Hi, we want a mini quadcopter with propeller guards for next year's gift range. It's for people of 14 and up who have never flown, and they'll fly it in the living room. It has to send a live picture to a phone, stay where it is when they let go of the sticks, and work with the 2.4 GHz handset we already sell. We need an on/off and emergency stop on the craft itself. Plan on 200,000 a year. I'd like to pay about 12 dollars each, without the handset.

Keep it inside 150 x 130 x 55 mm and under 85 g. It runs on a single-cell 3.7 V lithium supply at about 20 W in hover, and should hover for six and a half minutes. It charges from the micro-B lead we already pack (moulded grip 10.6 x 8.5 mm), with the battery in the craft or out of it. People will buy spare batteries: taking one out must need a tool, but nobody should handle loose wires. A broken propeller gets changed at home without undoing a screw. It will be abused, so allow for a 20 N knock on the nose, a 50 N hand on its back while it stands on the floor, and a 10 N push on the middle of any guard without touching the propeller.

Styling wants coloured light around the propellers and a face like a phone's camera cluster, though only one of those lenses has to see. The factory is a toy moulder with its own board line. It can run two slides in a mould at most, and the people on final assembly don't solder.

# The design

**What has to be lifted**

I design to 70 g. My piece-by-piece estimates add up nearer 76 g, so I size the drive for 76 g: 0.076 x 9.81 = 0.75 N, or 0.19 N per rotor in hover. The other loads come straight from the brief: 50 N down on the back, 20 N aft on the nose and 10 N on a guard.

**Four rings and a body between them**

I put two rings on each side with the body between them. Propellers are 44 mm across and run in 47 mm bores. The rotors of one side stand 55 mm apart while the rings measure 61 mm outside, so the rings merge and share one hollow rim between their bores. Separate rings would also fit, at 61 + 61 = 122 mm long, but they need two rims and a bridge. The front bores leave 28 mm between them and the rear ones 26 mm, which is what the body gets at ring height. The result is 136 x 116 mm.

At the brief's limits a 51 mm propeller would fit, and I look at it seriously. For equal thrust it saves about 14 % of shaft power, but torque grows with diameter, by 16 %, and winding loss with its square. A 44 mm rotor takes about 3.0 W at the shaft plus 1.4 W in the winding circuit. The 51 mm one takes about 2.6 + 1.9 W. Nothing is gained, and every ring gets heavier, so I stay at 44 mm.

**Drive**

The price settles the motor. Brushless motors need four three-phase drivers; a brushed coreless motor needs one transistor and a diode. I take a bought 7 x 20 mm unit with a 1 mm shaft and drive the propeller directly. I assume a winding of 0.36 ohm and 65,000 rpm free at 3.7 V, which gives 0.54 mN m/A.

I estimate 1 mN m at 29,000 rpm in hover. That takes 1/0.54 = 1.85 A. The back voltage is 1.65 V and the circuit's 0.41 ohm drops 0.76 V, so the motor needs 2.4 V. With 5.5 A through 60 milliohms in the battery, 3.4 V is there. Full thrust is about 0.32 N per rotor, so 4 x 0.32/0.75 = 1.7 times the weight on a full cell. I would like 1.8 to 2. The controller limits each motor to 6.5 A (3.5 mN m) and stops all four after a jam.

The motor's own bushes carry the rotor. Each can is pushed into a pod between four crush ribs set 0.06 mm tight, and stands on a ledge. A snapped-on cover stops it 0.2 mm above its seat, so thrust can't lift it out.

**Changing a propeller without a screw**

Moulding the grille into the shell would save four pieces, but then a propeller change means twelve screws, two for the nose and ten for the shell. So each grille is a separate ABS piece in a rebate, held by four clips ramped both ways. A flat on the rim clocks it. The propeller is a 0.05 mm press fit on the shaft. Bars are 1.0 mm wide and 1.6 mm deep, because depth is what resists a push from above. Two rings stand between the hub ring and the rim, because with one a 9 mm circle passes and a thin finger can reach a blade; the widest gap between bars is 7 mm. The hub ring is open in the middle (8.8 mm over a 7 mm hub), so a pressed grille passes around the hub. A child's finger can enter there, but it meets the hub 1.5 mm above the blades. The blades lie about 3 mm below it.

**Shell and frame**

The body splits flat at z = 26.5 mm. The lower frame is ABS and carries everything: pods, arms, boards, cameras and lights. Its two slides, one from each end, form the pods' cooling slots and the air inlets in the tail, which uses up the moulder's allowance.

The upper shell is PP with a 0.8 mm wall. The on/off button is a tongue cut out of it, and PP bears that bending for life. The neck is 4.3 mm long; 0.65 mm of travel at the post, 9.6 mm from the root, strains it by about 1 %. The thin shell also lets the blue LED strips in the rings shine through. Ten 1.4 mm screws hold the shell from below.

The nose is a third moulding, because its face needs a mould that opens forward. Two tongues and two screws hold it. One lens opening is the real camera; the other three lenses are black acrylic dummies, glued in.

**A battery with no leads**

A bare pouch on a plug lead is cheapest, but then owners handle wires. I put a 600 mAh cell (9 x 20 x 42 mm) in a welded ABS module that forms the belly. It goes in from below and slides 3.5 mm forward. Four hooks catch the frame's deck, and the same slide closes a 20 A blade connector. A captive M1.6 screw in a brass insert locks it, which gives the tool requirement. The charger and micro-B socket sit in the module's tail, so it charges in or out of the craft.

Hover draws about 5.5 A, which is 20.4 W at 3.7 V. Full throttle draws up to 13 A, against 15 A for a 25C cell of this size.

**Seeing, holding still and keeping cool**

A second camera looks down from a scoop in the belly and gives optical flow; a barometer gives height. One Wi-Fi processor reads both cameras, which saves a second processor toward the 12 dollars. It gives off about 0.8 W, so a stamped aluminium channel stands on it. Air enters through seven slots in the tail, passes both boards and is drawn out above the front propellers. The two antennas sit at opposite ends of the craft.

**Leads and assembly**

Motor leads run from under the motor, up a duct in the pod and along the open arm. The cover then closes the arm, and its tab fills the notch in the body wall. The motor, light and link leads end in plugs and the camera ribbons go into sockets, so final assembly needs no soldering. The board line solders on the antennas and the cell's leads.

Insert, motors and covers go into the frame first, then the cameras and barometer pad, the video board with its ribbons and heat spreader, and the flight board. Light strips and plugs follow, then the shell, nose, propellers and grilles. The battery module comes last. For service, ten screws free the shell once the nose is off.

**Check against the brief**

- Size: met, 136 x 116 x 47.5 mm, which leaves 7.5 mm of height for the larger cell.
- Mass: to be weighed with the larger cell in. It is 70 g by design and 76 g by the estimates; a tenth more of the 16 g cell adds at least 1.6 g.
- Supply and hover power: 3.7 V met; 20.4 W is an estimate, which the larger cell and the close grille will raise, to be tested with both in.
- Hover time: missed. 0.6 Ah/5.5 A is 6.5 minutes only if the cell is emptied. With a tenth left in it, 5.9 minutes. The module needs a larger cell: 5.5 A x 6.5/60 h/0.9 = 0.66 Ah, plus what its own weight and the close grille add to the current, which I have to work out. It makes the module bigger and costs some thrust and hover power.
- 50 N on the back: to be tested. I estimate 15 MPa in the frame with the module in, and 26 MPa without, against a yield of 40. The 0.8 mm PP shell and its button, which take the hand first, still have to be worked out.
- 20 N on the nose: to be tested.
- 10 N on a guard: missed at the hub, the rest to be tested. I expect about 2 mm of sag against the 3 mm to the blades. But a fingertip pressed into the open hub ring touches the turning hub, 3.2 mm below the ring's top before any sag. The grille needs a closed middle that clears the hub by more than its sag.
- Micro-B lead: to be tried with the packed lead. The tail stands up to 1.1 mm beyond the socket's mouth; if that keeps the plug from seating, the tail needs a recess for the grip.
- Battery needing a tool and no loose wires, propeller change without screws, lights (over 192° of each ring) and lens cluster: met.
- On/off and emergency stop: to be tested. The button acts through the firmware; it doesn't break the battery's circuit. A hung controller could keep the propellers turning, so the button also sets a flip-flop on the flight board. This pulls the gates of the four motor transistors down through four small ones, and holds them there after the button is let go. Only an edge from the controller's start-up code clears it, so a pin stuck high or low can't. The code sends it once the button is let go, because the press that switches the craft on sets the flip-flop too. The test has to include a hung controller.
- Picture, handset link and holding its place: to be tested.
- Two slides at most, no soldering on final assembly: met.
- 12 dollars at 200,000 a year: not costed. Brushed direct drive, one processor for both cameras and moulded housings serve it.

Weak spots I accept, except the first, which stays open:

- Thrust falls to about 1.3 times the weight near the end of a charge. The larger cell and the close grille lower that further, so I have to check it again with both in.
- The centre of mass lies about 2 mm behind the rotors' middle, so the rear pair carries 54 %.
- The moulds have steep shut-offs and some sharp inside corners.
- The current shunts are read without an amplifier, so the jam limit will be coarse.

The grille's 7 mm gaps still have to be proved with the 8.6 mm test finger for children; the usual 12 mm one would stop even at 9 mm.

From below any finger can reach the blades, between the arm and the struts. Bars there would stand in the downwash and shorten a hover that is already too short, so the instructions and a label under the battery module, in view at each battery change, warn owners to stop the propellers before a hand goes underneath. Spare modules carry the same label. The hazard stays open, because a warning keeps no finger out: the buyer has to say whether it will do for this range, and hasn't yet. If it won't, the rings need bars below, and the cell must make up for them.

I haven't yet put the larger cell or the grilles' closed middle into the model that follows, and I won't release it until both are in.

design.py (build123d, millimetres) builds the pieces and their assembly, and ends with product, the parts list, where each made piece names the folder of its shop programs. Its other words: bodies: what moves as one, the first standing still; joins: how the copies of a body hold; joints: a tree, each at 0 in the pose drawn; followers: pushed along until they touch; cables: drawn only; order: each copy with the way it comes from, and how far; show: about six seconds of the product at work; limbs: a latch, tab or flap that bends as part of its piece; yearly: how many are made in a year; spec: the ratings, loads, sizes and flows of such a product; drives: what moves each axis; balances: it walks, flies, swims or balances. Part 1 of 2:

FILE: design.py
"""Mini camera quadcopter with four ring guards. x across, y from nose to tail, z up, feet on z = 0."""
from functools import cache
from math import atan2, cos, degrees, hypot, radians, sin, tan

from build123d import *


UP = (Align.CENTER, Align.CENTER, Align.MIN)
DOWN = (Align.CENTER, Align.CENTER, Align.MAX)
SIDES = (1, -1)

# Rotor pattern
FRONT_X, REAR_X, ROTOR_Y = 37.5, 36.5, 27.5
ROTORS = {  # centre, hand (1 turns anticlockwise from above), blade angle at rest
    "front left": ((FRONT_X, -ROTOR_Y), -1, 54),
    "rear left": ((REAR_X, ROTOR_Y), 1, 120),
    "rear right": ((-REAR_X, ROTOR_Y), -1, 54),
    "front right": ((-FRONT_X, -ROTOR_Y), 1, 120),
}
CENTRES = [centre for centre, _, _ in ROTORS.values()]

# Walls and draft
WALL, SHELL_WALL, DRAFT, RIB_DRAFT = 0.9, 0.8, 1.0, 0.7
SLOPE = tan(radians(DRAFT))

# Ring guards
BORE_R, RING_R, NOTCH_R = 23.5, 30.5, 2.0
RING_BOTTOM, SPLIT, RING_TOP = 22.0, 26.5, 30.0
RING_TOP_EDGE, RING_LEAN = 3.4, 4
RING_KNEE, RING_KNEE_R, RING_UNDER_LEAN, RING_BOTTOM_EDGE = 1.3, 3.5, 34, 1.2
GROOVE_R, GROOVE_W, GROOVE_DEPTH = 24.9, 0.5, 0.2

# Grilles: each snaps into a rebate in its ring, and comes out for a change of propeller
SPOKES, BAR_W = 6, 1.0
BAR_H = 1.6
GRILLE_RINGS = (4.9, 10.6, 16.3)  # no gap between bars is wider than 7 mm, against a child's finger of 8.6; in the middle the hub stops it
GRILLE_RISE = 2.7
REBATE_Z, REBATE_FLAT, RIM_W, RIM_PLAY = 28.2, 23.95, 1.1, 0.15  # the flat lies toward the body and clocks the grille
CLIP_ANGLES, CLIP_W, CLIP_OUT, CLIP_LAND = (30, 150, 210, 330), 3.0, 0.55, 0.1  # ramped both ways; the rim flexes, and each lets go at 5 N
CLIP_Z, LIP_Z = REBATE_Z + CLIP_OUT, 29.25

# Cooling: air enters at the tail, passes both boards, and is drawn out above the front propellers
INLETS, INLET_W, INLET_L, INLET_PITCH, INLET_Z = 7, 1.6, 4.8, 2.7, 18.7
OUTLET_ANGLE, OUTLET_W = 227, 8.6

# Spine: y, crown height, crease half width, crease height, half width at the ring tops, flare into the web
SPINE = [
    (-54, 46.4, 9.8, 45.3, 17.8, 0),
    (-45, 46.8, 10.0, 45.6, 17.5, 0),
    (-36, 47.2, 10.1, 45.9, 17.0, 0),
    (-27, 47.5, 10.2, 45.9, 14.8, 0),
    (-18, 47.0, 10.2, 44.7, 13.3, 1),
    (-9, 45.9, 10.1, 43.1, 13.3, 8),
    (0, 44.7, 10.1, 42.0, 13.2, 13),
    (9, 43.3, 9.9, 40.7, 13.0, 7.5),
    (18, 41.7, 9.6, 39.2, 12.7, 1),
    (27, 39.8, 9.2, 37.3, 12.3, 0),
    (36, 37.7, 8.7, 35.3, 11.7, 0),
    (45, 35.4, 8.2, 33.3, 10.8, 0),
    (54, 32.9, 7.7, 31.2, 9.2, 0),
]
CHEEK_X, CHEEK_YAW, CHEEK_LEAN, CHEEK_END = 13.8, 0.03, 0.13, -24.5

# Belly: y, half width at the split, keel height, keel half width, corner height, corner fullness
BELLY = [
    (-54, 13.0, 22.6, 7.5, 2.4, 0.55),
    (-48.5, 13.15, 20.7, 8.4, 4.9, 0.55),
    (-37, 13.5, 17.6, 9.6, 7.0, 0.3),
    (-30.5, 13.7, 12.3, 10.0, 7.0, 0.3),
    (-19.5, 13.6, 3.4, 9.8, 6.0, 0.5),
    (-13, 13.5, 2.6, 9.4, 3.7, 1),
    (27.5, 12.8, 2.6, 8.7, 3.7, 1),
    (54, 11.7, 2.6, 7.6, 3.7, 1),
]
BELLY_LEAN = 0.02

# Nose front: z, y of the middle, half width of the face, slope of the corner facets
FRONT = [(14, -42.6, 8.2, 1.0), (21, -47.6, 8.8, 1.0), (28, -50.6, 9.5, 1.0), (35, -51.7, 9.9, 1.4), (42, -51.5, 9.9, 2.0), (49, -50.4, 9.7, 2.5)]
FRONT_BULGE = 0.7

# Tail: z, y of the middle
TAIL_TOP = [(24, 50.0), (31, 49.5), (38, 47.9), (45, 45.0)]
TAIL_BOTTOM = [(0, 42.5), (7, 46.6), (14, 48.4), (21, 49.4), (28, 50.0)]
TAIL_HALF, TAIL_ROUND = 14.5, 4.0

# Scoop of the downward camera
SCOOP_Y, SCOOP_R, SCOOP_Z, SCOOP_LEAN = -36.0, 13.4, 12.2, 12
EYE_Y, EYE_RIM_D, EYE_RIM_H, EYE_D = -27.0, 8.6, 1.0, 5.7
PINHOLE, PINHOLE_D = (-7.0, -29.0), 1.2

# Nose: fixed, with no tilt drive
NOSE_WALL, NOSE_EDGE, SEAM_GAP, FIT = 1.0, 0.9, 0.3, 0.1  # FIT: play a side between moulded faces
CHEEK_FRONT, CHEEK_TOP, CHIN_BACK = -46.3, 41.0, -37.0
SHELL_BEADS = [(12.1, CHEEK_FRONT, 1.6, 2.2), (11.0, 46.2, 1.2, 5.0)]  # x, y, width, length
SEAM_MIDDLE, SEAM_SIDE, SEAM_HALF = -25.6, -29.6, 12.0
FACE_DEPTH, FACE_TOP, FACE_BOTTOM, FACE_HALF, FACE_CHIN_HALF = 0.8, 44.6, 21.4, 8.6, 6.8
PANEL_HALF, PANEL_BACK, PANEL_DEPTH = 8.4, -35.3, 0.4
LENS_LARGE_D, LENS_SMALL_D, LENS_H = 5.5, 4.9, 1.1
LENSES = [(5.0, -49.4, 40.6, LENS_LARGE_D), (-5.0, -49.4, 40.6, LENS_LARGE_D), (0, -49.7, 34.7, LENS_SMALL_D)]  # x, seat, z, size
CAMERA_Z, CAMERA_RIM_D, CAMERA_RIM_Y, CAMERA_SEAT_Y = 26.3, 8.9, -50.5, -45.6
TONGUE_X, TONGUE_W, TONGUE_END, TONGUE_TOP = 4.0, 2.0, -24.0, 46.0
BROW_ROOM = [(-53, 44.9, 8.5, 43.9, 9.8), (-22, 46.3, 9.1, 45.0, 10.5)]  # y, crown, crease half width and height, half width at the cheeks

# Camera modules
CAMERA_HEAD, CAMERA_HEAD_H, BARREL_D, BARREL_H, EYE_BARREL_D, EYE_BARREL_H = 8.0, 2.6, 6.6, 4.0, 5.5, 2.4
CAMERA_BACK, CAMERA_PLAY = CAMERA_SEAT_Y + CAMERA_HEAD_H, 0.15  # the frame carries the front camera, and the nose slides over its barrel
EYE_SEAT_Z = 14.7

# Power button
BUTTON_Y, BUTTON_D, BUTTON_SLOT, BUTTON_NECK, BUTTON_ROOT = -6.0, 8.6, 0.5, 5.0, 1.5
ICON_D, ICON_LINE, ICON_DEPTH = 5.2, 0.4, 0.15
POST_Y, POST_W, POST_T, POST_GAP = -8.1, 3.0, 0.75, 0.4  # the gap outlasts the stack of switch, board and mouldings
SWITCH_Y, SWITCH_STROKE, BUTTON_SWING = -7.6, 0.25, 3.5  # the neck bends by 1 % at full swing

# Tapping screws 1.4
SCREW_D, SCREW_L, HEAD_D, HEAD_H = 1.4, 5.0, 2.7, 1.16
PILOT_D, CLEAR_D, SINK_D, BOSS_D, LEAD_IN = 1.1, 1.6, 3.0, 3.0, 0.3
SCREW_R, SHELL_SEAT_Z, CUP_D = 26.0, 23.5, 4.7
SHELL_SCREWS = [(s * x, y) for s in SIDES for x, y in (
    (FRONT_X, -ROTOR_Y - SCREW_R), (FRONT_X + SCREW_R, -ROTOR_Y), ((FRONT_X + REAR_X) / 2, 0), (REAR_X + SCREW_R, ROTOR_Y), (REAR_X, ROTOR_Y + SCREW_R))]
NOSE_SCREWS, NOSE_SEAT_Z, NOSE_BOSS_TOP = [(s * 9.6, -42.0) for s in SIDES], RING_BOTTOM - WALL, 27.7

# Motor 7 x 20, coreless
CAN_D, CAN_H, END_CAP_H, SHAFT_D, SHAFT_OUT, MOTOR_Z = 7.0, 20.0, 2.0, 1.0, 5.0, 2.1
MOTOR_TOP, MOTOR_LEAD_D = MOTOR_Z + CAN_H, 0.8

# Pods, arms and struts, along x from the rotor's axis toward the ring
POD_D, POD_WAIST, POD_TOP, POD_BORE_D, RIB_BORE_D = 9.5, 13.5, 15.3, 7.4, 6.94
CRUSH_R, CRUSH_GRIP, CRUSH_LEAD_IN = 0.3, 5.0, 5.0  # four ribs, parallel where they grip the can, 0.06 tight, and clear of its end cap
POD_SLOT_W, POD_SLOT_L, POD_SLOT_Z, POD_SLOT_BEVEL = 2.4, 9.0, 6.3, 0.4
ARM_W, ARM_H, ARM_RISE, DUCT_R, LID_H = 4.4, 2.8, 0.205, 6.8, 1.7
ARM_EDGE, ARM_FLARE = 0.7, [(DUCT_R - 1, 0), (DUCT_R, 0), (21.0, 0), (22.4, 0.2), (23.4, 0.7), (24.6, 1.6)]  # radius, growth toward the body
STRUT_ANGLE, STRUT_W, STRUT_H, STRUT_RISE = 60, 1.0, 2.9, 0.45
TAB_W, TAB_DOVETAIL = 7.6, 35  # the cover's tab widens into the wall, so that the cover can't slide off its barb
CEILING, CAP_T = MOTOR_TOP + 2 * FIT, 1.15
CAP_D, VENT_W, VENT_Z = 9.5, 1.5, 18.6
BARB_Z, BARB_W, BARB_OUT, BARB_LAND = 9.6, 2.4, 0.7, 0.3
LOOP_W, LOOP_T, LOOP_BAR, LOOP_GAP = 6.2, 1.05, 1.2, 0.05

# Propeller: radius, leading edge ahead of the blade's axis, chord, pitch angle, height of the chord's middle
BLADE = [(2.4, 1.8, 4.2, 31, 2.5), (6.8, 2.7, 7.0, 27, 2.2), (11.2, 3.0, 8.2, 22, 2.0), (16.6, 2.6, 6.4, 17, 1.9), (22.0, 1.5, 3.2, 13, 1.8)]
BLADE_T, CAMBER = 0.7, 0.05
HUB_D, HUB_H, HUB_EDGE, PROP_Z = 7.0, 5.5, 1.8, 23.9
PROP_BORE_D, HUB_CORE, HUB_CORE_H, HUB_STEM = 0.95, (1.4, 2.6), 3.8, 0.9  # 0.05 tight on the shaft, 4.1 deep

# One dot marks the clockwise propellers and their pods, two the anticlockwise ones
DOTS, DOT_D, DOT_H, DOT_PITCH = {-1: 1, 1: 2}, 1.2, 0.25, 2.4

# Battery module: it forms the belly and the lower tail, goes in from below and slides forward onto its hooks
BAY_FRONT, BAY_SLANT, BAY_TOP, KEEL = -13.4, 1.7, 14.5, BELLY[-1][2]
PACK_WALL, PACK_GAP, PACK_SLIDE = 0.95, 0.15, 3.5
PACK_TOP, PACK_FRONT = BAY_TOP - PACK_GAP, BAY_FRONT + BAY_SLANT + 2 * PACK_GAP
LID_Z = PACK_TOP - PACK_WALL
GRIP_Y, GRIP_W, GRIP_L, GRIP_H, GRIP_GROOVE, GRIP_SLOT, GRIP_PITCH = -6.0, 9.2, 10.4, 0.4, 0.6, 1.3, 2.2
SCALLOP_Y, SCALLOP_R, SCALLOP_X = 31.0, 20.0, 11.65  # finger grips: place, radius, and half width at their deepest
FOOT_X, FOOT_Y, FOOT_W, FOOT_L, FOOT_RAKE = 9.4, -15.8, 2.0, 3.8, 1.4
HEEL_Y, HEEL_W, HEEL_T = 41.0, 11.0, 1.2
LABEL_Y, LABEL = 18.0, (15.0, 26.0, 0.1)  # the warning, stuck under the module
HOOKS = [(s * 6.2, y) for s in SIDES for y in (-3.5, 23.5)]  # at the front face of each post
HOOK_W, HOOK_T, HOOK_L, HOOK_Z = 4.0, 1.3, 2.4, BAY_TOP + WALL + FIT
DETENT_X, DETENT_Y, DETENT_W, DETENT_L, DETENT_SLOT = 2.5, 13.0, 5.0, 9.0, 1.0  # a tongue in the deck
DETENT_CATCH, DETENT_BASE = 0.6, 2.0  # the tongue bends by 1 % and holds with about 4 N
DECK_WINDOW, DECK_WINDOW_AT = (5.0, 9.0), (7.7, 37.8)  # lighten the tail

# The module's lock screw, M1.6 with a waisted shank, runs in a brass insert.
# It is turned once through a narrow hole in its tab and stays captive there
LOCK_Y, LOCK_TAB_D, LOCK_SEAT_Z, LOCK_TAB_TOP = -15.6, 5.4, 4.2, 7.7
LOCK_D, LOCK_PITCH, LOCK_L, LOCK_THREAD, LOCK_WAIST_D, LOCK_HEAD_D, LOCK_HEAD_H = 1.6, 0.35, 6.0, 2.5, 1.1, 2.8, 0.9
LOCK_KEEP_D, INSERT_D, INSERT_L = 1.35, 2.6, 3.0
LOCK_RIB_W, LOCK_RIB_L = 1.1, 1.8

# Cell 902042 with its protection board at the rear
CELL_W, CELL_L, CELL_H, GUARD_L, GUARD_H = 20.0, 42.0, 9.0, 2.5, 5.0
CELL_Z, CELL_PLAY = KEEL + PACK_WALL, 0.35
CELL_Y = PACK_FRONT + WALL + CELL_PLAY + CELL_L / 2
CELL_END = CELL_Y + CELL_L / 2 + GUARD_L
BULKHEAD_Y = CELL_END + CELL_PLAY
CELL_PAD, FOAM_R = (12.0, 18.0, 1.2), 0.6  # squeezed by 30 %, and leaves the pouch room to swell

# Charge board in the module's tail
CHARGE_Z, CHARGE_FRONT = 10.0, BULKHEAD_Y + WALL + 2 * FIT
USB, USB_MOUTH_Y = (7.5, 5.0, 2.5), 47.7
USB_OVERHANG, USB_TAB_W, USB_TAB_R = 0.7, 9.2, 0.5  # a tab of the board carries the socket into the wall
CHARGE_HALF = [(9.0, CHARGE_FRONT), (9.0, 45.0), (USB_TAB_W / 2, 45.9), (USB_TAB_W / 2, USB_MOUTH_Y - USB_OVERHANG)]
BLADE_PLUG, BLADE_SOCKET, CONTACT, CONTACT_PITCH = (7.0, 4.4, 8.2), (7.0, 4.0, 1.6), (0.6, 3.0, 3.8), 3.5
BLADE_PLUG_Y = CHARGE_FRONT + 0.3 + BLADE_PLUG[1] / 2
BLADE_SOCKET_Y = BLADE_PLUG_Y - (BLADE_PLUG[1] - CONTACT[1]) / 2
CELL_LEAD_AT, CELL_LEAD_D = (6.2, 38.3), 1.3

# Light strips, each in a slot between a rib and its ring's outer wall
STRIP_R, STRIP_T, STRIP_W, STRIP_Z, STRIP_ARC, STRIP_TURN, LEDS = 28.45, 0.25, 2.5, 25.2, 192, 34, 7
STRIP_RIB_T, STRIP_RIB_TOP, STRIP_LEDGE_ARC = 0.75, 26.8, 176

# Boards and what stands on them
BOARD_Z, BOARD_T, BOARD_W, BOARD_CORNER = 21.0, 0.8, 21.0, 1.5
BOARD_TOP = BOARD_Z + BOARD_T
FLIGHT_Y, VIDEO_Y = (-11.5, 41.0), (-37.5, -12.7)
FLIGHT_SCREWS, VIDEO_SCREWS = [(0, -0.6), (0, 29.0)], [(s * 8.1, -25.0) for s in SIDES]
BOARD_RESTS = [(s * 9.5, y) for s in SIDES for y in (-36.0, -10.6, 8.0, 32.0)]
SWITCH_W, SWITCH_BODY_H, SWITCH_H, PLUNGER_D = 4.5, 3.0, 7.0, 2.3
MOTOR_SOCKET, LINK_SOCKET, LIGHT_SOCKET = (6.4, 3.2, 6.0), (5.5, 3.2, 4.2), (4.0, 2.9, 4.25)
FRONT_RIBBON_SOCKET, EYE_RIBBON_SOCKET = (16.1, 5.6, 2.0), (9.1, 5.6, 2.0)
SOCKET_WALL, PLUG_OUT, PLUG_GRIP, MOTOR_PITCH, MOTOR_PLUG_OUT = 0.45, 1.4, 0.04, 3.0, 3.0
MOTOR_SOCKETS = {"front left": (6.9, -3.2), "rear left": (6.9, 30.2), "rear right": (-6.9, 30.2), "front right": (-6.9, -3.2)}
LIGHT_SOCKETS = {"front left": (7.2, -8.3), "rear left": (7.2, 35.3), "rear right": (-7.2, 35.3), "front right": (-7.2, -8.3)}
LINK_SOCKETS = {"flight": (7.9, 13.2), "video": (7.9, -16.8)}
FRONT_RIBBON_AT, EYE_RIBBON_AT = (0, -34.2), (0, -15.7)
BAROMETER_AT, BAROMETER = (-6.3, 13.2), (2.5, 2.0, 0.95)  # under the flight board
BAROMETER_PAD = (7.0, 7.0, 6.0)  # stuck to the deck: its bare, open-cell face lies on the board and covers the sensor's port
PROCESSOR_AT, PROCESSOR = (0, -24.8), (7.0, 7.0, 1.1)
SPREADER_T, SPREADER_W, SPREADER_H, SPREADER_L, SPREADER_R = 0.3, 9.0, 17.0, 18.0, 1.0
SPREADER_NECK, SPREADER_NECK_H, SPREADER_NECK_R = 8.0, 2.5, 0.5

# Wire antennas at opposite ends, each held in a fork
ANTENNA_D, FORK_W, FORK_SLOT_H = 1.0, 2.8, 2.5
FLIGHT_ANTENNA, VIDEO_ANTENNA = (0, 25.5), (-8.9, -28.2)
TAIL_FORK, NOSE_FORK = (5.8, 44.0, 29.5), (*NOSE_SCREWS[1], 31.0)


# ---------------------------------------------------------------- skin
# Each body takes an inset: 0 gives the outside, WALL the room within.

def across(y):
    """Sketch plane across the craft at y, with x to the side and z up."""
    return Plane.XZ.offset(-y)


def level(z):
    return Plane.XY.offset(z)


@cache
def guards(way, inset=0.0):
    """The upper (way 1) or lower (way -1) half of the four rings as full discs, with the webs between them."""
    height = (RING_TOP - SPLIT if way > 0 else SPLIT - RING_BOTTOM) - inset
    with BuildPart() as body:
        with BuildSketch(level(SPLIT)) as plan:
            with Locations(*CENTRES[:2]):
                Circle(RING_R - inset)
            fillet(plan.vertices().filter_by_position(Axis.Y, -1, 1), NOTCH_R + inset)
        if way > 0:
            extrude(amount=height, taper=RING_LEAN)
            fillet(body.edges().group_by(Axis.Z)[-1], RING_TOP_EDGE - inset)
        else:
            knee = RING_KNEE - inset / 3
            extrude(amount=-knee, taper=RING_LEAN)
            extrude(body.faces().sort_by(Axis.Z)[0], amount=height - knee, taper=RING_UNDER_LEAN)
            fillet(body.edges().filter_by_position(Axis.Z, SPLIT - knee - 0.01, SPLIT - knee + 0.01), RING_KNEE_R - inset)
            fillet(body.edges().group_by(Axis.Z)[0], RING_BOTTOM_EDGE - inset)
        mirror(about=Plane.YZ)
        with Locations((0, 0, SPLIT)):
            Box(2 * (REAR_X - 5), ROTOR_Y, height, align=UP if way > 0 else DOWN)
    return body.part


@cache
def front_limit(inset=0.0, face=0.0):
    """All that lies behind the nose's bowed face and its corner facets."""
    with BuildPart() as body:
        for z, y, half, facet in FRONT:
            y += inset * (1.15 if z < SPLIT else 1) + face
            side, corner = 20, y + FRONT_BULGE
            half += face / facet - inset * (hypot(1, facet) - 1) / facet
            with BuildSketch(level(z)):
                with BuildLine():
                    ThreePointArc((-half, corner), (0, y), (half, corner))
                    back = corner + (side - half) * facet
                    Polyline((half, corner), (side, back), (side, 0), (-side, 0), (-side, back), (-half, corner))
                make_face()
        loft()
    return body.part


@cache
def tail_end(way, inset=0.0):
    """All that lies behind the rounded tail, above (way 1) or below (way -1) the split."""
    with BuildPart() as body:
        for z, y in TAIL_TOP if way > 0 else TAIL_BOTTOM:
            y -= inset * 1.1
            with BuildSketch(level(z)):
                with BuildLine():
                    Bezier((-TAIL_HALF, y - TAIL_ROUND), (-0.7 * TAIL_HALF, y + TAIL_ROUND / 3), (0.7 * TAIL_HALF, y + TAIL_ROUND / 3), (TAIL_HALF, y - TAIL_ROUND))
                    Polyline((TAIL_HALF, y - TAIL_ROUND), (TAIL_HALF, 60), (-TAIL_HALF, 60), (-TAIL_HALF, y - TAIL_ROUND))
                make_face()
        loft()
    return body.part


@cache
def spine(inset=0.0):
    """The body above the split: crowned back, flanks that flare into the webs, flat cheeks and rounded tail."""
    with BuildPart() as body:
        for y, crown, half, high, waist, flare in SPINE:
            lean = (waist - half) / (high - RING_TOP)
            drop = 0.9 * inset
            crease = (half + lean * drop - inset * hypot(1, lean), high - drop)
            flank = lambda z: crease[0] + lean * (crease[1] - z)
            foot_z = RING_TOP - 0.4 - inset
            foot = (flank(foot_z) + flare, foot_z)
            base = foot[0] + 0.3 * lean * (foot_z - SPLIT)
            upper, lower = (foot_z + share * (crease[1] - foot_z) for share in (0.33, 0.11))
            with BuildSketch(across(y)):
                with BuildLine():
                    ThreePointArc((-crease[0], crease[1]), (0, crown - inset), crease)
                    for s in SIDES:
                        knees = [crease, (flank(upper), upper), (flank(lower) + 0.1 * flare, lower), foot]
                        Bezier(*[(s * x, z) for x, z in knees])
                        Line((s * foot[0], foot_z), (s * base, SPLIT))
                    Line((-base, SPLIT), (base, SPLIT))
                make_face()
        loft()
        for s in SIDES:
            cheek = Plane((s * (CHEEK_X - inset), -ROTOR_Y, SPLIT), z_dir=(s, -CHEEK_YAW, CHEEK_LEAN), x_dir=(s * CHEEK_YAW, 1, 0))
            with BuildSketch(cheek):
                with Locations((CHEEK_END + ROTOR_Y, 0)):
                    Rectangle(40, 60, align=(Align.MAX, Align.CENTER))
            extrude(amount=6.2, taper=-65, mode=Mode.SUBTRACT)
        add(tail_end(1, inset), mode=Mode.SUBTRACT)
    return body.part


@cache
def belly(inset=0.0):
    """The body below the split: chin, ramp with the camera's scoop, and the cell's trough."""
    with BuildPart() as body:
        for k, (y, half, keel, flat, corner, full) in enumerate(BELLY):
            near = BELLY[max(k - 1, 0):k + 2]
            steep = max(hypot(1, (b[2] - a[2]) / (b[0] - a[0])) for a, b in zip(near, near[1:]))
            low = (flat - 0.3 * inset * (1 - full), keel + inset * steep)
            shoulder_z = keel + corner + inset * (steep - full)
            shoulder = (half - inset - BELLY_LEAN * (SPLIT - shoulder_z), shoulder_z)
            pull = 0.5 + full / 2
            knee = (low[0] + pull * (shoulder[0] - low[0]), shoulder_z + pull * (low[1] - shoulder_z))
            with BuildSketch(across(y)):
                with BuildLine():
                    for s in SIDES:
                        Line((s * (half - inset), SPLIT), (s * shoulder[0], shoulder_z))
                        Bezier(*[(s * x, z) for x, z in (shoulder, knee, low)])
                    Line((-low[0], low[1]), low)
                    Line((inset - half, SPLIT), (half - inset, SPLIT))
                make_face()
        loft(ruled=True)
        add(tail_end(-1, inset), mode=Mode.SUBTRACT)
        with Locations((0, SCOOP_Y, 0)):
            Cone(SCOOP_R + inset + SCOOP_Z * tan(radians(SCOOP_LEAN)), SCOOP_R + inset * (1 - tan(radians(SCOOP_LEAN))), SCOOP_Z + inset, align=UP, mode=Mode.SUBTRACT)
    return body.part


@cache
def fuselage(way, inset=0.0, face=0.0):
    """Spine (way 1) or belly (way -1), cut to the nose's face."""
    with BuildPart() as body:
        add(spine(inset) if way > 0 else belly(inset))
        with BuildPart(mode=Mode.SUBTRACT):
            with Locations((0, -60, FRONT[0][0] + 0.5)):
                Box(39, 25, 34, align=(Align.CENTER, Align.MIN, Align.MIN))
            add(front_limit(inset, face), mode=Mode.SUBTRACT)
    return body.part


def dome_z(r):
    """Height of a grille's top at radius r."""
    return RING_TOP + GRILLE_RISE * (1 - (r / BORE_R) ** 2)


def rebate_outline(grow=0.0):
    """Plan of a grille's seat: round, with a flat toward the body."""
    with BuildSketch() as outline:
        Circle(GROOVE_R + grow)
        with Locations((-REBATE_FLAT - grow, 0)):
            Rectangle(5, 2 * GROOVE_R, align=(Align.MAX, Align.CENTER), mode=Mode.SUBTRACT)
    return outline.sketch


@cache
def rebate(grow=0.0):
    with BuildPart() as body:
        with BuildSketch(level(REBATE_Z - grow)):
            add(rebate_outline(grow))
        extrude(amount=8, taper=-DRAFT)
    return body.part


@cache
def clip_windows(grow=0.0):
    """The four openings in a rebate's wall; the ring's top overhangs them and holds the grille's clips."""
    with BuildPart() as body:
        with BuildSketch(level(LIP_Z + grow)):
            for angle in CLIP_ANGLES:
                with PolarLocations(GROOVE_R - FIT, 1, start_angle=angle):
                    Rectangle(WALL + 0.5 + grow, CLIP_W + 0.6, align=(Align.MIN, Align.CENTER))
        extrude(amount=SPLIT + 0.3 - LIP_Z)
    return body.part


@cache
def air_outlets(grow=0.0):
    """A notch under the grille's rim in the inner wall of each front ring."""
    with BuildPart() as body:
        with BuildSketch(level(SPLIT - 1)):
            for s in SIDES:
                with Locations(Location((s * FRONT_X, -ROTOR_Y), 90 + s * (OUTLET_ANGLE - 90)) * Pos(GROOVE_R, 0)):
                    Rectangle(4.4, OUTLET_W + 2 * grow)
        extrude(amount=REBATE_Z + FIT + grow - SPLIT + 1, taper=DRAFT)
    return body.part


@cache
def air_inlets(length):
    """The row of slots in the tail, reaching aft."""
    with BuildPart() as body:
        with BuildSketch(across(46.3)):
            with Locations((0, INLET_Z)):
                with GridLocations(INLET_PITCH, 1, INLETS, 1):
                    SlotOverall(INLET_L, INLET_W, rotation=90)
        extrude(amount=length, dir=(0, 1, 0), taper=-0.6)
    return body.part


def rotor_places():
    """At each rotor's axis on the floor, with x pointing outboard."""
    return [Location((x, y, 0), 0 if x > 0 else 180) for x, y in CENTRES]


def strip_places():
    """At each rotor's axis on the floor, with x pointing to the middle of its light strip."""
    return [Location((x, y, 0), (0 if x > 0 else 180) + (STRIP_TURN if x * y > 0 else -STRIP_TURN)) for x, y in CENTRES]


def taper(d, height):
    """Radii at the narrow and the wide end of a drafted pin or boss."""
    return d / 2, d / 2 + height * SLOPE


def pilot(depth):
    """Radii at the mouth and the end, and the depth, of a drafted pilot hole."""
    draft = depth / 2 * tan(radians(RIB_DRAFT))
    return PILOT_D / 2 + draft, PILOT_D / 2 - draft, depth


@cache
def bore_post(r):
    """The air way of a ring at radius r: widest at the split, so that each half leaves its mould."""
    with BuildPart() as body:
        with BuildSketch(Plane.XZ):
            Polygon((0, RING_BOTTOM - 1), (r - SLOPE, RING_BOTTOM - 1), (r + 4.5 * SLOPE, SPLIT), (r - 2 * SLOPE, RING_TOP + 3), (0, RING_TOP + 3), align=None)
        revolve(axis=Axis.Z)
    return body.part


@cache
def room(way, wall=WALL):
    """The hollow of the upper shell (way 1) or the lower frame (way -1): ring channels, webs and body in one."""
    with BuildPart() as body:
        add(guards(way, wall))
        with Locations(*[Location((x, y, SPLIT - way), 90) for x, y in CENTRES]):
            Cone(BORE_R + wall + 6 * SLOPE, BORE_R + wall + 12 * SLOPE, 6, align=UP, rotation=(90 - 90 * way, 0, 0), mode=Mode.SUBTRACT)
        add(fuselage(way, wall))
        if way < 0:
            add(bay(wall), mode=Mode.SUBTRACT)
        else:
            with Locations(*rotor_places()):
                add(rebate(wall), mode=Mode.SUBTRACT)
            with BuildSketch(level(SPLIT)):  # beads stiffen the cheeks' front edges and the tail's corners
                for x, y, width, length in SHELL_BEADS:
                    with Locations(*[(s * x, y) for s in SIDES]):
                        Rectangle(*[size + 2 * (wall - SHELL_WALL) for size in (width, length)])
            extrude(amount=CHEEK_TOP - SPLIT, taper=-DRAFT, mode=Mode.SUBTRACT)
    return body.part


@cache
def nose_zone(gap=0.0, seam=0.0):
    """The part of the body that belongs to the nose: face, corners, brow and chin."""
    with BuildPart() as body:
        with BuildSketch(Plane.YZ):
            front = CHEEK_FRONT + gap
            Polygon((-60, 10), (CHIN_BACK + gap, 10), (CHIN_BACK + gap, RING_BOTTOM + 0.7 * gap), (front, RING_BOTTOM - 0.4 * gap), (front, CHEEK_TOP - gap), (-20, CHEEK_TOP - gap + 0.3), (-20, 55), (-60, 55), align=None)
        extrude(amount=14, both=True)
        with BuildSketch(level(RING_TOP)):
            with BuildLine():
                arc = ThreePointArc((-SEAM_HALF, SEAM_SIDE + seam), (0, SEAM_MIDDLE + seam), (SEAM_HALF, SEAM_SIDE + seam))
                Polyline(arc @ 1, (15, SEAM_SIDE + seam), (15, -15), (-15, -15), (-15, SEAM_SIDE + seam), arc @ 0)
            make_face()
        extrude(amount=30, dir=(0, 0, 1), mode=Mode.SUBTRACT)
    return body.part


@cache
def bay(grow=0.0):
    """The battery module's bay, open toward the tail, with the recess for its screw tab."""
    slant = BAY_SLANT / (BAY_TOP - KEEL)
    top = BAY_TOP + grow
    with BuildPart() as body:
        with BuildSketch(Plane.YZ):
            front = lambda z: BAY_FRONT - grow + slant * (z - KEEL)
            Polygon((front(-1), -1), (60, -1), (60, top), (front(top), top), align=None)
        extrude(amount=16, both=True)
        with BuildSketch(level(-1)):
            with Locations((0, LOCK_Y + 2)):
                SlotCenterToCenter(4, LOCK_TAB_D + 2 * (grow + PACK_GAP) + 0.2, rotation=90)
        extrude(amount=LOCK_TAB_TOP + 1 + max(grow, 0), taper=DRAFT)
    return body.part


@cache
def pack_body(inset=0.0):
    """The belly with the module's two finger grips."""
    with BuildPart() as body:
        add(belly(inset))
        with Locations(*[(s * (SCALLOP_X + SCALLOP_R), SCALLOP_Y, 0) for s in SIDES]):
            high = BAY_TOP + 2
            Cone(SCALLOP_R + inset + BELLY_LEAN * high, SCALLOP_R + inset, high, align=UP, mode=Mode.SUBTRACT, rotation=(0, 0, 90))
    return body.part


@cache
def usb_notch(gap=0.0):
    """The opening for the charging socket and its tab in the module's tail; a tongue of the lid closes it from above."""
    with BuildPart() as body:
        with BuildSketch(level(CHARGE_Z - 2 * FIT)):
            with Locations((0, USB_MOUTH_Y)):
                Rectangle(USB_TAB_W + 2 * (gap + FIT), 4)
        extrude(amount=5, taper=-DRAFT)
    return body.part


@cache
def lock_hole(grow=0.0):
    """Counterbore for the lock screw's head."""
    with BuildPart() as body:
        with Locations((0, LOCK_Y, LOCK_SEAT_Z + grow)):
            Cylinder(LOCK_HEAD_D / 2 + 2 * FIT + grow, 4, align=DOWN)
    return body.part


def fork(height):
    """A post with a slot for an antenna that runs along y; its top lies at z = 0."""
    with BuildPart() as body:
        with BuildSketch():
            Rectangle(FORK_W, WALL)
        extrude(amount=-height, taper=-RIB_DRAFT)
        with BuildSketch(Plane.XZ):
            r = ANTENNA_D / 2
            half = [(r, -FORK_SLOT_H), (r, -LEAD_IN), (r + LEAD_IN, 0)]
            Polygon(*half, *[(-x, z) for x, z in half[::-1]], align=None)
        extrude(amount=WALL, both=True, mode=Mode.SUBTRACT)
    return body.part


def arm_top(r):
    """Height of an arm's rim at r from the rotor's axis."""
    return POD_TOP + ARM_RISE * max(r - DUCT_R, 0)


def strut_top(r):
    return POD_TOP - 0.2 + STRUT_RISE * (r - POD_D / 2)


@cache
def rotor_mount():
    """Pod, lead duct, arm and two struts of one rotor, still solid."""
    with BuildPart() as body:
        with BuildSketch(Plane.XZ) as outline:
            r = POD_D / 2
            Polygon((0, 0), (r - POD_WAIST * SLOPE, 0), (r, POD_WAIST), (r - (POD_TOP - POD_WAIST) * SLOPE, POD_TOP), (0, POD_TOP), align=None)
            chamfer(outline.vertices().group_by(Axis.Y)[0].sort_by(Axis.X)[-1], 0.8)
        revolve(axis=Axis.Z)
        with BuildSketch(level(POD_TOP)):
            Rectangle(DUCT_R, ARM_W, align=(Align.MAX, Align.CENTER))
        extrude(amount=-POD_TOP, taper=0.6)
        for at, flare in ARM_FLARE:
            with BuildSketch(Plane.YZ.offset(-at)) as section:
                with Locations((0, arm_top(at))):
                    Rectangle(ARM_W + 0.04 + flare, ARM_H + flare, align=(Align.CENTER, Align.MAX))
                fillet(section.vertices().group_by(Axis.Y)[0], ARM_EDGE + flare / 2)
        loft(ruled=True)
        for s in SIDES:
            with BuildSketch(Plane.XZ.rotated((0, 0, s * STRUT_ANGLE))):
                root, tip = POD_D / 2 - 0.5, BORE_R + 0.5
                Polygon((root, strut_top(root) - STRUT_H), (tip + 0.6, strut_top(tip + 0.6) - STRUT_H), (tip + 1.5, RING_BOTTOM + 0.4), (tip, RING_BOTTOM + 0.4), (tip, strut_top(tip)), (root, strut_top(root)), align=None)
            extrude(amount=STRUT_W / 2, both=True)
        with BuildSketch(Plane.XZ):  # barb for the motor cover
            Polygon((r - 0.5, BARB_Z), (r + BARB_OUT, BARB_Z), (r + BARB_OUT, BARB_Z + BARB_LAND), (r - 0.05, POD_WAIST + 0.5), (r - 0.5, POD_WAIST + 0.5), align=None)
        extrude(amount=BARB_W / 2, both=True)
    return body.part


@cache
def wall_notch(gap=0.0):
    """The notch in the body's wall through which a motor's leads are laid; the cover's tab fills it."""
    rim = arm_top(BORE_R) - 1
    with BuildPart() as body:
        for depth in (-1, 2):
            with BuildSketch(Plane.YZ.offset(-BORE_R - depth)):
                wider = gap + depth * tan(radians(TAB_DOVETAIL))
                foot, head = ARM_W / 2 - 0.2 + wider, TAB_W / 2 + wider
                Polygon((-foot, rim), (foot, rim), (head, SPLIT), (-head, SPLIT), align=None)
        loft(ruled=True)
        with BuildSketch(Plane.XZ):
            Polygon((-DUCT_R, POD_TOP), (-RING_R, arm_top(RING_R)), (-RING_R, POD_TOP), align=None)
        extrude(amount=TAB_W, both=True, mode=Mode.SUBTRACT)
    return body.part


@cache
def motor_way(grow=0.0):
    """The pod's bore with its ledge, and the open channel for the leads from under the motor to the body."""
    channel, floor, end = ARM_W - 2 * WALL + 2 * grow, ARM_H - WALL + grow, BORE_R + 2.5
    with BuildPart() as body:
        with BuildSketch(Plane.XZ):
            r, ledge = POD_BORE_D / 2 + grow, CAN_D / 2 - 0.7 + grow
            foot = r - (POD_TOP - MOTOR_Z) * tan(radians(0.6))
            Polygon((0, WALL - grow), (ledge - FIT, WALL - grow), (ledge, MOTOR_Z - grow), (foot, MOTOR_Z - grow), (r, POD_TOP - LEAD_IN), (r + LEAD_IN, POD_TOP + 0.1), (0, POD_TOP + 0.1), align=None)
        revolve(axis=Axis.Z)
        with BuildSketch(level(POD_TOP + 0.1)):
            Rectangle(DUCT_R - WALL + grow, channel - 0.1, align=(Align.MAX, Align.CENTER))
        extrude(amount=WALL - grow - POD_TOP - 0.1, taper=0.6)
        with BuildSketch(Plane.XZ):
            Polygon((-POD_D / 2, POD_TOP + 0.1), (-end, arm_top(end) + 1), (-end, arm_top(end) - floor), (-POD_D / 2, POD_TOP - floor - ARM_RISE * (DUCT_R - POD_D / 2)), align=None)
        extrude(amount=channel / 2, both=True)
    return body.part


@cache
def pod_slot(length):
    """The bevelled cooling slot of a pod, reaching out along y."""
    with BuildPart() as body:
        bevel = POD_D / 2 - 0.65
        for y, wider in ((CAN_D / 2 - 0.6, 0), (bevel, 0.02), (bevel + POD_SLOT_BEVEL, POD_SLOT_BEVEL), (bevel + length, POD_SLOT_BEVEL + length * SLOPE)):
            with BuildSketch(across(y)):
                with Locations((0, POD_SLOT_Z)):
                    SlotOverall(POD_SLOT_L + 2 * wider, POD_SLOT_W + 2 * wider, rotation=90)
        loft(ruled=True)
    return body.part


def slot_places():
    return [Location((x, y, 0), 0 if y > 0 else 180) for x, y in CENTRES]


# ---------------------------------------------------------------- moulded pieces

@cache
def make_upper_shell():
    with BuildPart() as ring_tops:
        add(guards(1))
        with Locations(*[(x, y, RING_TOP + GROOVE_W / 2 - GROOVE_DEPTH) for x, y in CENTRES]):
            Torus(GROOVE_R, GROOVE_W / 2, mode=Mode.SUBTRACT)
    with BuildPart() as icon:  # sunk ring and bar on the button
        with BuildSketch(level(CHEEK_TOP)):
            with Locations((0, BUTTON_Y)):
                Circle(ICON_D / 2)
                Circle(ICON_D / 2 - ICON_LINE, mode=Mode.SUBTRACT)
            with Locations((0, BUTTON_Y - ICON_D / 4)):
                Rectangle(ICON_D / 2, ICON_D / 2, mode=Mode.SUBTRACT)
                Rectangle(ICON_LINE, ICON_D / 2 + ICON_LINE)
        extrude(amount=8)
        add(spine(ICON_DEPTH), mode=Mode.SUBTRACT)
    with BuildPart() as post:  # presses the switch
        with BuildSketch(level(BOARD_TOP + SWITCH_H + POST_GAP)):
            with Locations((0, POST_Y)):
                Rectangle(POST_W, POST_T)
                Rectangle(POST_T, POST_W)
        extrude(amount=18, taper=-0.55)
        add(spine(WALL / 2), mode=Mode.INTERSECT)
    with BuildPart() as shell:
        add(ring_tops.part)
        add(fuselage(1))
        add(room(1, SHELL_WALL), mode=Mode.SUBTRACT)
        add(nose_zone(0, SEAM_GAP / 2), mode=Mode.SUBTRACT)
        with Locations(*[Location(c, 90) for c in CENTRES]):
            add(bore_post(BORE_R), mode=Mode.SUBTRACT)
        # Button: a round pad on a tongue
        with BuildSketch(level(CHEEK_TOP)):
            for grow, mode in ((BUTTON_SLOT, Mode.ADD), (0, Mode.SUBTRACT)):
                with Locations((0, BUTTON_Y)):
                    Circle(BUTTON_D / 2 + grow - BUTTON_SLOT / 2, mode=mode)
                    Rectangle(BUTTON_NECK + 2 * grow, BUTTON_ROOT - BUTTON_Y, align=(Align.CENTER, Align.MIN), mode=mode)
        extrude(amount=8, mode=Mode.SUBTRACT)
        add(icon.part, mode=Mode.SUBTRACT)
        add(post.part)
        # Screw bosses, each tied to its ring's inner wall; they enter the frame's cups
        foot = SHELL_SEAT_Z + WALL
        with BuildSketch(level(SPLIT + 0.2)):
            for x, y in SHELL_SCREWS:
                for cx, cy in CENTRES:
                    if hypot(x - cx, y - cy) < RING_R:
                        with Locations(Location((cx, cy), degrees(atan2(y - cy, x - cx))) * Pos(BORE_R + WALL / 2, 0)):
                            Rectangle(hypot(x - cx, y - cy) - BORE_R - WALL / 2, BOSS_D - 0.8, align=(Align.MIN, Align.CENTER))
        extrude(amount=RING_TOP - WALL / 2 - SPLIT - 0.2, taper=-RIB_DRAFT)
        with Locations(*[(x, y, foot) for x, y in SHELL_SCREWS]):
            Cone(*taper(BOSS_D - 0.15, 4), RING_TOP - WALL / 2 - foot, align=UP)
            Cone(*pilot(SCREW_L - WALL + 0.6), align=UP, mode=Mode.SUBTRACT)
            Cone(PILOT_D / 2 + LEAD_IN, PILOT_D / 2, LEAD_IN, align=UP, mode=Mode.SUBTRACT)
        # Seats for the grilles, and the cooling air's way out
        with Locations(*rotor_places()):
            add(rebate(), mode=Mode.SUBTRACT)
            add(clip_windows(), mode=Mode.SUBTRACT)
        add(air_outlets(), mode=Mode.SUBTRACT)
    return shell.part

@cache
def make_grille():
    reach = BORE_R + RIM_W / 2
    with BuildPart() as bars:
        with BuildSketch(level(REBATE_Z)):
            with PolarLocations(GRILLE_RINGS[0], SPOKES):
                Rectangle(reach - GRILLE_RINGS[0], BAR_W, align=(Align.MIN, Align.CENTER))
            for r in GRILLE_RINGS:
                with BuildSketch():
                    Circle(r + BAR_W / 2)
                    Circle(r - BAR_W / 2, mode=Mode.SUBTRACT)
            add(rebate_outline(-RIM_PLAY - RIM_W / 2), mode=Mode.INTERSECT)
        extrude(amount=10)
        with BuildSketch(Plane.XZ):
            with BuildLine():
                radii = (3, 14, reach + 0.2)
                top = ThreePointArc(*[(r, dome_z(r)) for r in radii])
                under = ThreePointArc(*[(r, dome_z(r) - BAR_H) for r in radii])
                Line(top @ 0, under @ 0)
                Line(top @ 1, under @ 1)
            make_face()
        revolve(axis=Axis.Z, mode=Mode.INTERSECT)
    with BuildPart() as grille:
        with BuildSketch(level(REBATE_Z)):
            add(rebate_outline(-RIM_PLAY))
            add(rebate_outline(-RIM_PLAY - RIM_W), mode=Mode.SUBTRACT)
        extrude(amount=RING_TOP - REBATE_Z)
        add(bars.part)
        for angle in CLIP_ANGLES:
            with BuildSketch(Plane.XZ.rotated((0, 0, angle))):
                root, crest, half = GROOVE_R - RIM_PLAY - CLIP_LAND / 2, GROOVE_R - RIM_PLAY + CLIP_OUT, CLIP_Z - REBATE_Z
                Polygon((root, REBATE_Z), (crest, CLIP_Z - CLIP_LAND / 2), (crest, CLIP_Z + CLIP_LAND / 2), (root, CLIP_Z + half + CLIP_LAND), (root - RIM_W / 2, CLIP_Z), align=None)
            extrude(amount=CLIP_W / 2, both=True)
    return grille.part


@cache
def make_lower_frame():
    with BuildPart() as fittings:  # what stands on the belly's floor and the bay's deck
        with Locations(*[(x, y, BOARD_Z) for x, y in VIDEO_SCREWS + FLIGHT_SCREWS]):
            Cone(*taper(BOSS_D, 16)[::-1], 16, align=DOWN)
        with BuildSketch(level(BOARD_Z)):
            for x, y in BOARD_RESTS:
                with Locations((x, y)):
                    Rectangle(4.2, WALL, align=(Align.MIN if x > 0 else Align.MAX, Align.CENTER))
            with Locations((0, SWITCH_Y)):  # takes the push on the button
                Rectangle(SWITCH_W, WALL)
        extrude(amount=BAY_TOP - BOARD_Z, taper=-RIB_DRAFT)
        with Locations((0, EYE_Y, EYE_SEAT_Z)):  # seat and side walls for the downward camera
            Cone(*taper(EYE_D + 2 * WALL, 3)[::-1], 3, align=DOWN)
        with BuildSketch(level(EYE_SEAT_Z + 1.2)):
            with Locations(*[(s * (CAMERA_HEAD / 2 + FIT + WALL / 2), EYE_Y) for s in SIDES]):
                Rectangle(WALL, CAMERA_HEAD - 3)
        extrude(amount=SCOOP_Z - EYE_SEAT_Z - 1.2, taper=-RIB_DRAFT)
        with Locations((0, LOCK_Y, LOCK_TAB_TOP + INSERT_L + 1.6)):  # boss for the insert, tied to the bay's wall
            Cone(*taper(INSERT_D + 2.2, INSERT_L)[::-1], INSERT_L + 1.2, align=DOWN)
        with BuildSketch(level(LOCK_TAB_TOP + INSERT_L + 1)):
            with Locations((0, LOCK_Y)):
                Rectangle(2 * WALL, 3.4, align=(Align.CENTER, Align.MIN))
        extrude(amount=-INSERT_L - 1, taper=-RIB_DRAFT)
        add(belly(WALL / 2), mode=Mode.INTERSECT)
        add(bay(WALL / 2), mode=Mode.SUBTRACT)
    with BuildPart() as strip_rib:  # carries a light strip along its whole length, and keeps it off the shell's bosses
        with BuildSketch(Plane.XZ.rotated((0, 0, -STRIP_ARC / 2 - 1))):
            inner, floor = STRIP_R - STRIP_RIB_T, RING_BOTTOM + WALL - 0.2
            Polygon((inner - 0.08, floor), (STRIP_R + 0.03, floor), (STRIP_R - 0.02, STRIP_RIB_TOP), (inner, STRIP_RIB_TOP), align=None)
        revolve(axis=Axis.Z, revolution_arc=STRIP_ARC + 2)
        with BuildSketch(Plane.XZ.rotated((0, 0, -STRIP_LEDGE_ARC / 2))):
            middle = STRIP_R - STRIP_RIB_T / 2
            Polygon((middle, floor + 0.1), (RING_R - 0.7, STRIP_Z - 0.2), (RING_R - 0.7, STRIP_Z), (middle, STRIP_Z), align=None)
        revolve(axis=Axis.Z, revolution_arc=STRIP_LEDGE_ARC)
    with BuildPart() as crush_rib:  # grips a motor
        with BuildSketch(Plane.XZ):
            top = END_CAP_H + CRUSH_GRIP
            Polygon((0, 0), (CRUSH_R + 0.02, 0), (CRUSH_R, END_CAP_H), (CRUSH_R, top), (0.1, top + CRUSH_LEAD_IN), (0, top + CRUSH_LEAD_IN), align=None)
        revolve(axis=Axis.Z)
    with BuildPart() as cradle:  # holds the front camera, on a wall between the nose's bosses
        floor, half = CAMERA_Z - CAMERA_HEAD / 2, CAMERA_HEAD / 2 + FIT + WALL
        for width, top in ((2 * NOSE_SCREWS[0][0] - 2, SPLIT - 1), (2 * half, CAMERA_Z + 2)):
            with BuildSketch(level(RING_BOTTOM)):
                with Locations((0, CAMERA_BACK)):
                    Rectangle(width, WALL + 0.15, align=(Align.CENTER, Align.MIN))
            extrude(amount=top - RING_BOTTOM, taper=RIB_DRAFT)
        with BuildSketch(level(floor)):
            with Locations((0, CAMERA_BACK + WALL + 0.15)):
                Rectangle(2 * half, CAMERA_HEAD_H + 0.7, align=(Align.CENTER, Align.MAX))
        extrude(amount=-WALL)
        with BuildSketch(level(floor)):
            with Locations(*[(s * (half - WALL / 2), CAMERA_BACK + WALL) for s in SIDES]):
                Rectangle(WALL, CAMERA_HEAD_H + 0.55, align=(Align.CENTER, Align.MAX))
        extrude(amount=3, taper=RIB_DRAFT)
    with BuildPart() as lock_rib:  # its foot keeps the loose lock screw back in its tab while the module slides home
        with BuildSketch(level(BAY_TOP)):
            with Locations((0, PACK_FRONT - PACK_GAP)):
                Rectangle(LOCK_RIB_W, LOCK_RIB_L, align=(Align.CENTER, Align.MAX))
        extrude(amount=LOCK_TAB_TOP - BAY_TOP, taper=RIB_DRAFT)
        add(bay(WALL / 2), mode=Mode.INTERSECT)
    with BuildPart() as frame:
        add(guards(-1))
        with Locations(*[Location(c, 90) for c in CENTRES]):
            add(bore_post(BORE_R), mode=Mode.SUBTRACT)
        add(fuselage(-1))
        add(room(-1), mode=Mode.SUBTRACT)
        add(bay(), mode=Mode.SUBTRACT)
        add(nose_zone(), mode=Mode.SUBTRACT)
        add(fittings.part)
        add(lock_rib.part)
        # Pods, arms and struts
        with Locations(*rotor_places()):
            add(rotor_mount())
            add(motor_way(), mode=Mode.SUBTRACT)
            add(wall_notch(FIT), mode=Mode.SUBTRACT)
        with Locations(*slot_places()):
            add(pod_slot(2), mode=Mode.SUBTRACT)
        with Locations(*[place * Rot(Z=angle) * Pos(RIB_BORE_D / 2 + CRUSH_R, 0, MOTOR_Z - 0.1) for place in rotor_places() for angle in (45, 135, 225, 315)]):
            add(crush_rib.part)
        for centre, hand, _ in ROTORS.values():
            with Locations(centre):
                with GridLocations(1, DOT_PITCH, 1, DOTS[hand]):
                    Cylinder(DOT_D / 2, DOT_H, align=UP, mode=Mode.SUBTRACT)
        # Ring channels: ribs for the lights, cups for the shell's bosses
        with Locations(*strip_places()):
            add(strip_rib.part)
        with Locations(*[(x, y, RING_BOTTOM + WALL - 0.1) for x, y in SHELL_SCREWS]):
            Cone(CUP_D / 2, CUP_D / 2 - 0.05, STRIP_Z - RING_BOTTOM - WALL, align=UP)
        with Locations(*[(x, y, SHELL_SEAT_Z) for x, y in SHELL_SCREWS]):
            Cylinder(SINK_D / 2, 2, align=DOWN, mode=Mode.SUBTRACT)
            Cylinder(CLEAR_D / 2, 2, align=UP, mode=Mode.SUBTRACT)
        with Locations(*[(x, y, SHELL_SEAT_Z + WALL) for x, y in SHELL_SCREWS]):
            Cone(BOSS_D / 2 + 0.03, BOSS_D / 2 + 0.15, STRIP_Z - SHELL_SEAT_Z - WALL, align=UP, mode=Mode.SUBTRACT)
        # Lugs for the nose's screws
        with BuildSketch(level(RING_BOTTOM)):
            for x, y in NOSE_SCREWS:
                with Locations((x * 1.08, y)):
                    Rectangle(BOSS_D + 1.8, BOSS_D + 0.6)
        extrude(amount=WALL + 0.1)
        with Locations(*[(x, y, NOSE_BOSS_TOP) for x, y in NOSE_SCREWS]):
            Cone(*taper(BOSS_D, 5)[::-1], NOSE_BOSS_TOP - RING_BOTTOM - 0.4, align=DOWN)
        add(cradle.part)
        with Locations(*[(x, y, RING_BOTTOM) for x, y in NOSE_SCREWS]):
            Cone(*pilot(SCREW_L - 0.2), align=UP, mode=Mode.SUBTRACT)
        for at, foot in ((NOSE_FORK, NOSE_BOSS_TOP), (TAIL_FORK, BAY_TOP + WALL)):
            with Locations(at):
                add(fork(at[2] - foot + FIT))
        # Pilot holes for the boards, seat for the insert
        with Locations(*[(x, y, BOARD_Z) for x, y in VIDEO_SCREWS + FLIGHT_SCREWS]):
            Cone(*pilot(SCREW_L), align=UP, rotation=(180, 0, 0), mode=Mode.SUBTRACT)
            Cone(PILOT_D / 2, PILOT_D / 2 + LEAD_IN, LEAD_IN, align=DOWN, mode=Mode.SUBTRACT)
        with Locations((0, LOCK_Y, LOCK_TAB_TOP)):
            Cone(INSERT_D / 2, INSERT_D / 2 - (INSERT_L + 0.7) * SLOPE, INSERT_L + 0.7, align=UP, mode=Mode.SUBTRACT)
            Cone(INSERT_D / 2 + 0.2, INSERT_D / 2 - FIT, LEAD_IN, align=UP, mode=Mode.SUBTRACT)
        # Deck: windows for the module's hooks and plug, and the detent's tongue with its tooth
        with BuildSketch(level(BAY_TOP)):
            with Locations(*[(x, y - FIT) for x, y in HOOKS]):
                Rectangle(HOOK_W + 2 * PACK_GAP, HOOK_T + PACK_SLIDE + 0.5, align=(Align.CENTER, Align.MIN))
            with Locations((0, BLADE_PLUG_Y + PACK_SLIDE / 2)):
                Rectangle(BLADE_PLUG[0] + 0.6, BLADE_PLUG[1] + PACK_SLIDE + 0.8)
            with Locations(*[(s * DECK_WINDOW_AT[0], DECK_WINDOW_AT[1]) for s in SIDES]):
                RectangleRounded(*DECK_WINDOW, 1)
            for grow, mode in ((DETENT_SLOT, Mode.ADD), (0, Mode.SUBTRACT)):
                with Locations((DETENT_X, DETENT_Y - DETENT_L)):
                    Rectangle(DETENT_W + 2 * grow, DETENT_L + DETENT_BASE / 2 + 0.2 + grow, align=(Align.CENTER, Align.MIN), mode=mode)
        extrude(amount=WALL + 0.2, both=True, mode=Mode.SUBTRACT)
        with BuildSketch(Plane.YZ.offset(DETENT_X)):
            with Locations((DETENT_Y, BAY_TOP)):
                Trapezoid(DETENT_BASE, PACK_GAP + DETENT_CATCH, 45, rotation=180, align=(Align.CENTER, Align.MIN))
        extrude(amount=DETENT_W / 2 - 0.5, both=True)
        add(air_inlets(4), mode=Mode.SUBTRACT)
        # Downward camera's rim and pinhole, and the two raked feet
        with Locations((0, EYE_Y, SCOOP_Z + WALL - 0.05)):
            Cone(EYE_RIM_D / 2 - 0.1, EYE_RIM_D / 2, EYE_RIM_H + WALL - 0.05, align=DOWN)
        with Locations((0, EYE_Y, SCOOP_Z - EYE_RIM_H)):
            Cone(EYE_RIM_D / 2 - WALL, EYE_D / 2, EYE_RIM_H, align=UP, mode=Mode.SUBTRACT)
            Cylinder(EYE_D / 2, 5, align=UP, mode=Mode.SUBTRACT)
        with Locations((*PINHOLE, SCOOP_Z)):
            Cylinder(PINHOLE_D / 2, 4, mode=Mode.SUBTRACT)
        with BuildPart():
            for s in SIDES:
                for z, wider, rake in ((0, -0.4, 0), (KEEL + 2, 0.3, FOOT_RAKE)):
                    with BuildSketch(level(z)):
                        with Locations((s * FOOT_X, FOOT_Y - rake / 2)):
                            RectangleRounded(FOOT_W + wider, FOOT_L + 1.3 * rake, 0.4)
                loft()
            add(belly(WALL / 2), mode=Mode.SUBTRACT)
    return frame.part


def face_outline(grow=0.0):
    """The sunk plate in the nose's face."""
    with BuildSketch(across(-55)) as outline:
        half, chin = FACE_HALF + grow, FACE_CHIN_HALF + grow
        with BuildLine():
            for s in SIDES:
                ThreePointArc((s * half, FACE_TOP + grow), (s * (half - 0.1), 33), (s * chin, FACE_BOTTOM - grow))
            Line((-half, FACE_TOP + grow), (half, FACE_TOP + grow))
            Line((-chin, FACE_BOTTOM - grow), (chin, FACE_BOTTOM - grow))
        make_face()
        fillet(outline.vertices(), 1.2)
    return outline.sketch


@cache
def nose_body(inset=0.0, face=0.0):
    with BuildPart() as body:
        add(spine(inset))
        add(belly(inset))
        with Locations((0, SEAM_MIDDLE + 3, 0)):
            Box(60, 100, 60, align=(Align.CENTER, Align.MIN, Align.MIN), mode=Mode.SUBTRACT)
        with BuildSketch(Plane.YZ):
            Polygon((-60, 0), (0, 0), (0, 16), (-60, 16), align=None)
        extrude(amount=20, both=True, mode=Mode.SUBTRACT)
        add(front_limit(inset, face), mode=Mode.INTERSECT)
        if not inset:
            for low, high in ((43, 50), (15, 24), (25, 40)):  # brow, chin, and the two upright corners
                front = body.edges().filter_by_position(Axis.Y, -60, CHEEK_FRONT).filter_by_position(Axis.Z, low, high)
                fillet(front.filter_by(lambda edge: edge.length > 15 and abs(edge.center().X) < FRONT[3][2] + 0.2), NOSE_EDGE)
    return body.part


@cache
def nose_room(wall=NOSE_WALL):
    """The hollow of the nose, which widens toward the rear."""
    thinner = NOSE_WALL - wall
    with BuildPart() as body:
        for y, crown, half, high, cheek in BROW_ROOM:
            with BuildSketch(across(y)):
                with BuildLine():
                    half, high, cheek = half + thinner, high + thinner, cheek + thinner
                    ThreePointArc((-half, high), (0, crown + thinner), (half, high))
                    Polyline((half, high), (cheek, CHEEK_TOP), (cheek + 6, RING_TOP), (cheek + 6, 0), (-cheek - 6, 0), (-cheek - 6, RING_TOP), (-cheek, CHEEK_TOP), (-half, high))
                make_face()
        loft()
        add(nose_body(wall, FACE_DEPTH), mode=Mode.INTERSECT)
    return body.part


@cache
def make_nose():
    with BuildPart() as plate:
        extrude(face_outline(), amount=10, dir=(0, 1, 0))
        add(front_limit(0, FACE_DEPTH), mode=Mode.SUBTRACT)
    with BuildPart() as panel:
        with BuildSketch(level(FACE_TOP)):
            with Locations((0, PANEL_BACK)):
                Trapezoid(2 * PANEL_HALF + 0.5, 20, 90 - RIB_DRAFT, align=(Align.CENTER, Align.MAX))
            fillet(vertices(), 1.6)
        extrude(amount=4)
        add(spine(PANEL_DEPTH), mode=Mode.SUBTRACT)
    with BuildPart() as fittings:
        with BuildSketch(across(NOSE_SCREWS[0][1] + SINK_D / 2 + NOSE_WALL)):  # ledges for the screws
            with Locations(*[(x * 1.1, RING_BOTTOM) for x, _ in NOSE_SCREWS]):
                Rectangle(SINK_D + 4, 6, align=(Align.CENTER, Align.MAX))
        extrude(amount=11, taper=-RIB_DRAFT)
        for x, seat, z, d in LENSES:  # floors of the lens seats
            with BuildSketch(across(seat + NOSE_WALL)):
                with Locations((x, z)):
                    Circle(d / 2 + NOSE_WALL)
            extrude(amount=2, taper=-2)
        add(nose_body(NOSE_WALL / 2, FACE_DEPTH), mode=Mode.INTERSECT)
    with BuildPart() as nose:
        add(nose_body())
        add(nose_room(), mode=Mode.SUBTRACT)
        add(plate.part, mode=Mode.SUBTRACT)
        add(panel.part, mode=Mode.SUBTRACT)
        add(fittings.part)
        add(nose_zone(-FIT, -SEAM_GAP / 2), mode=Mode.INTERSECT)
        # Two tongues reach under the shell's back
        for s in SIDES:
            for y, low, high, wider in ((-50.2, 1.5, 0.6, 0.8), (SEAM_MIDDLE - 1.5, 1.05, -0.15, 0.1), (TONGUE_END, 1.0, 0.1, 0)):
                with BuildSketch(across(y)):
                    with Locations((s * TONGUE_X, TONGUE_TOP - low)):
                        Rectangle(TONGUE_W + wider, low - high, align=(Align.CENTER, Align.MIN))
            loft(ruled=True)
        # Camera's rim and bore, lens seats, screw holes
        with BuildSketch(level(CAMERA_Z)):
            r, back = CAMERA_RIM_D / 2, CAMERA_SEAT_Y - CAMERA_PLAY
            Polygon((0, CAMERA_RIM_Y), (r - 0.03, CAMERA_RIM_Y), (r, CAMERA_RIM_Y + 1), (r, back - 1.5), (r - 0.05, back), (0, back), align=None)
        revolve(axis=Axis((0, 0, CAMERA_Z), (0, 1, 0)))
        with Locations(across(back).location * Pos(0, CAMERA_Z)):
            bore = BARREL_D / 2 + CAMERA_PLAY
            Cone(bore, bore + 0.06, 6, align=UP, mode=Mode.SUBTRACT)
            Cone(bore + LEAD_IN, bore, LEAD_IN, align=UP, mode=Mode.SUBTRACT)
        for x, seat, z, d in LENSES:
            with Locations(across(seat).location * Pos(x, z)):
                Cylinder(d / 2 + FIT, 3, align=UP, mode=Mode.SUBTRACT)
        with Locations(*[(x, y, NOSE_SEAT_Z) for x, y in NOSE_SCREWS]):
            Cylinder(SINK_D / 2, 5, align=DOWN, mode=Mode.SUBTRACT)
            Cylinder(CLEAR_D / 2, WALL, align=UP, mode=Mode.SUBTRACT)
    return nose.part
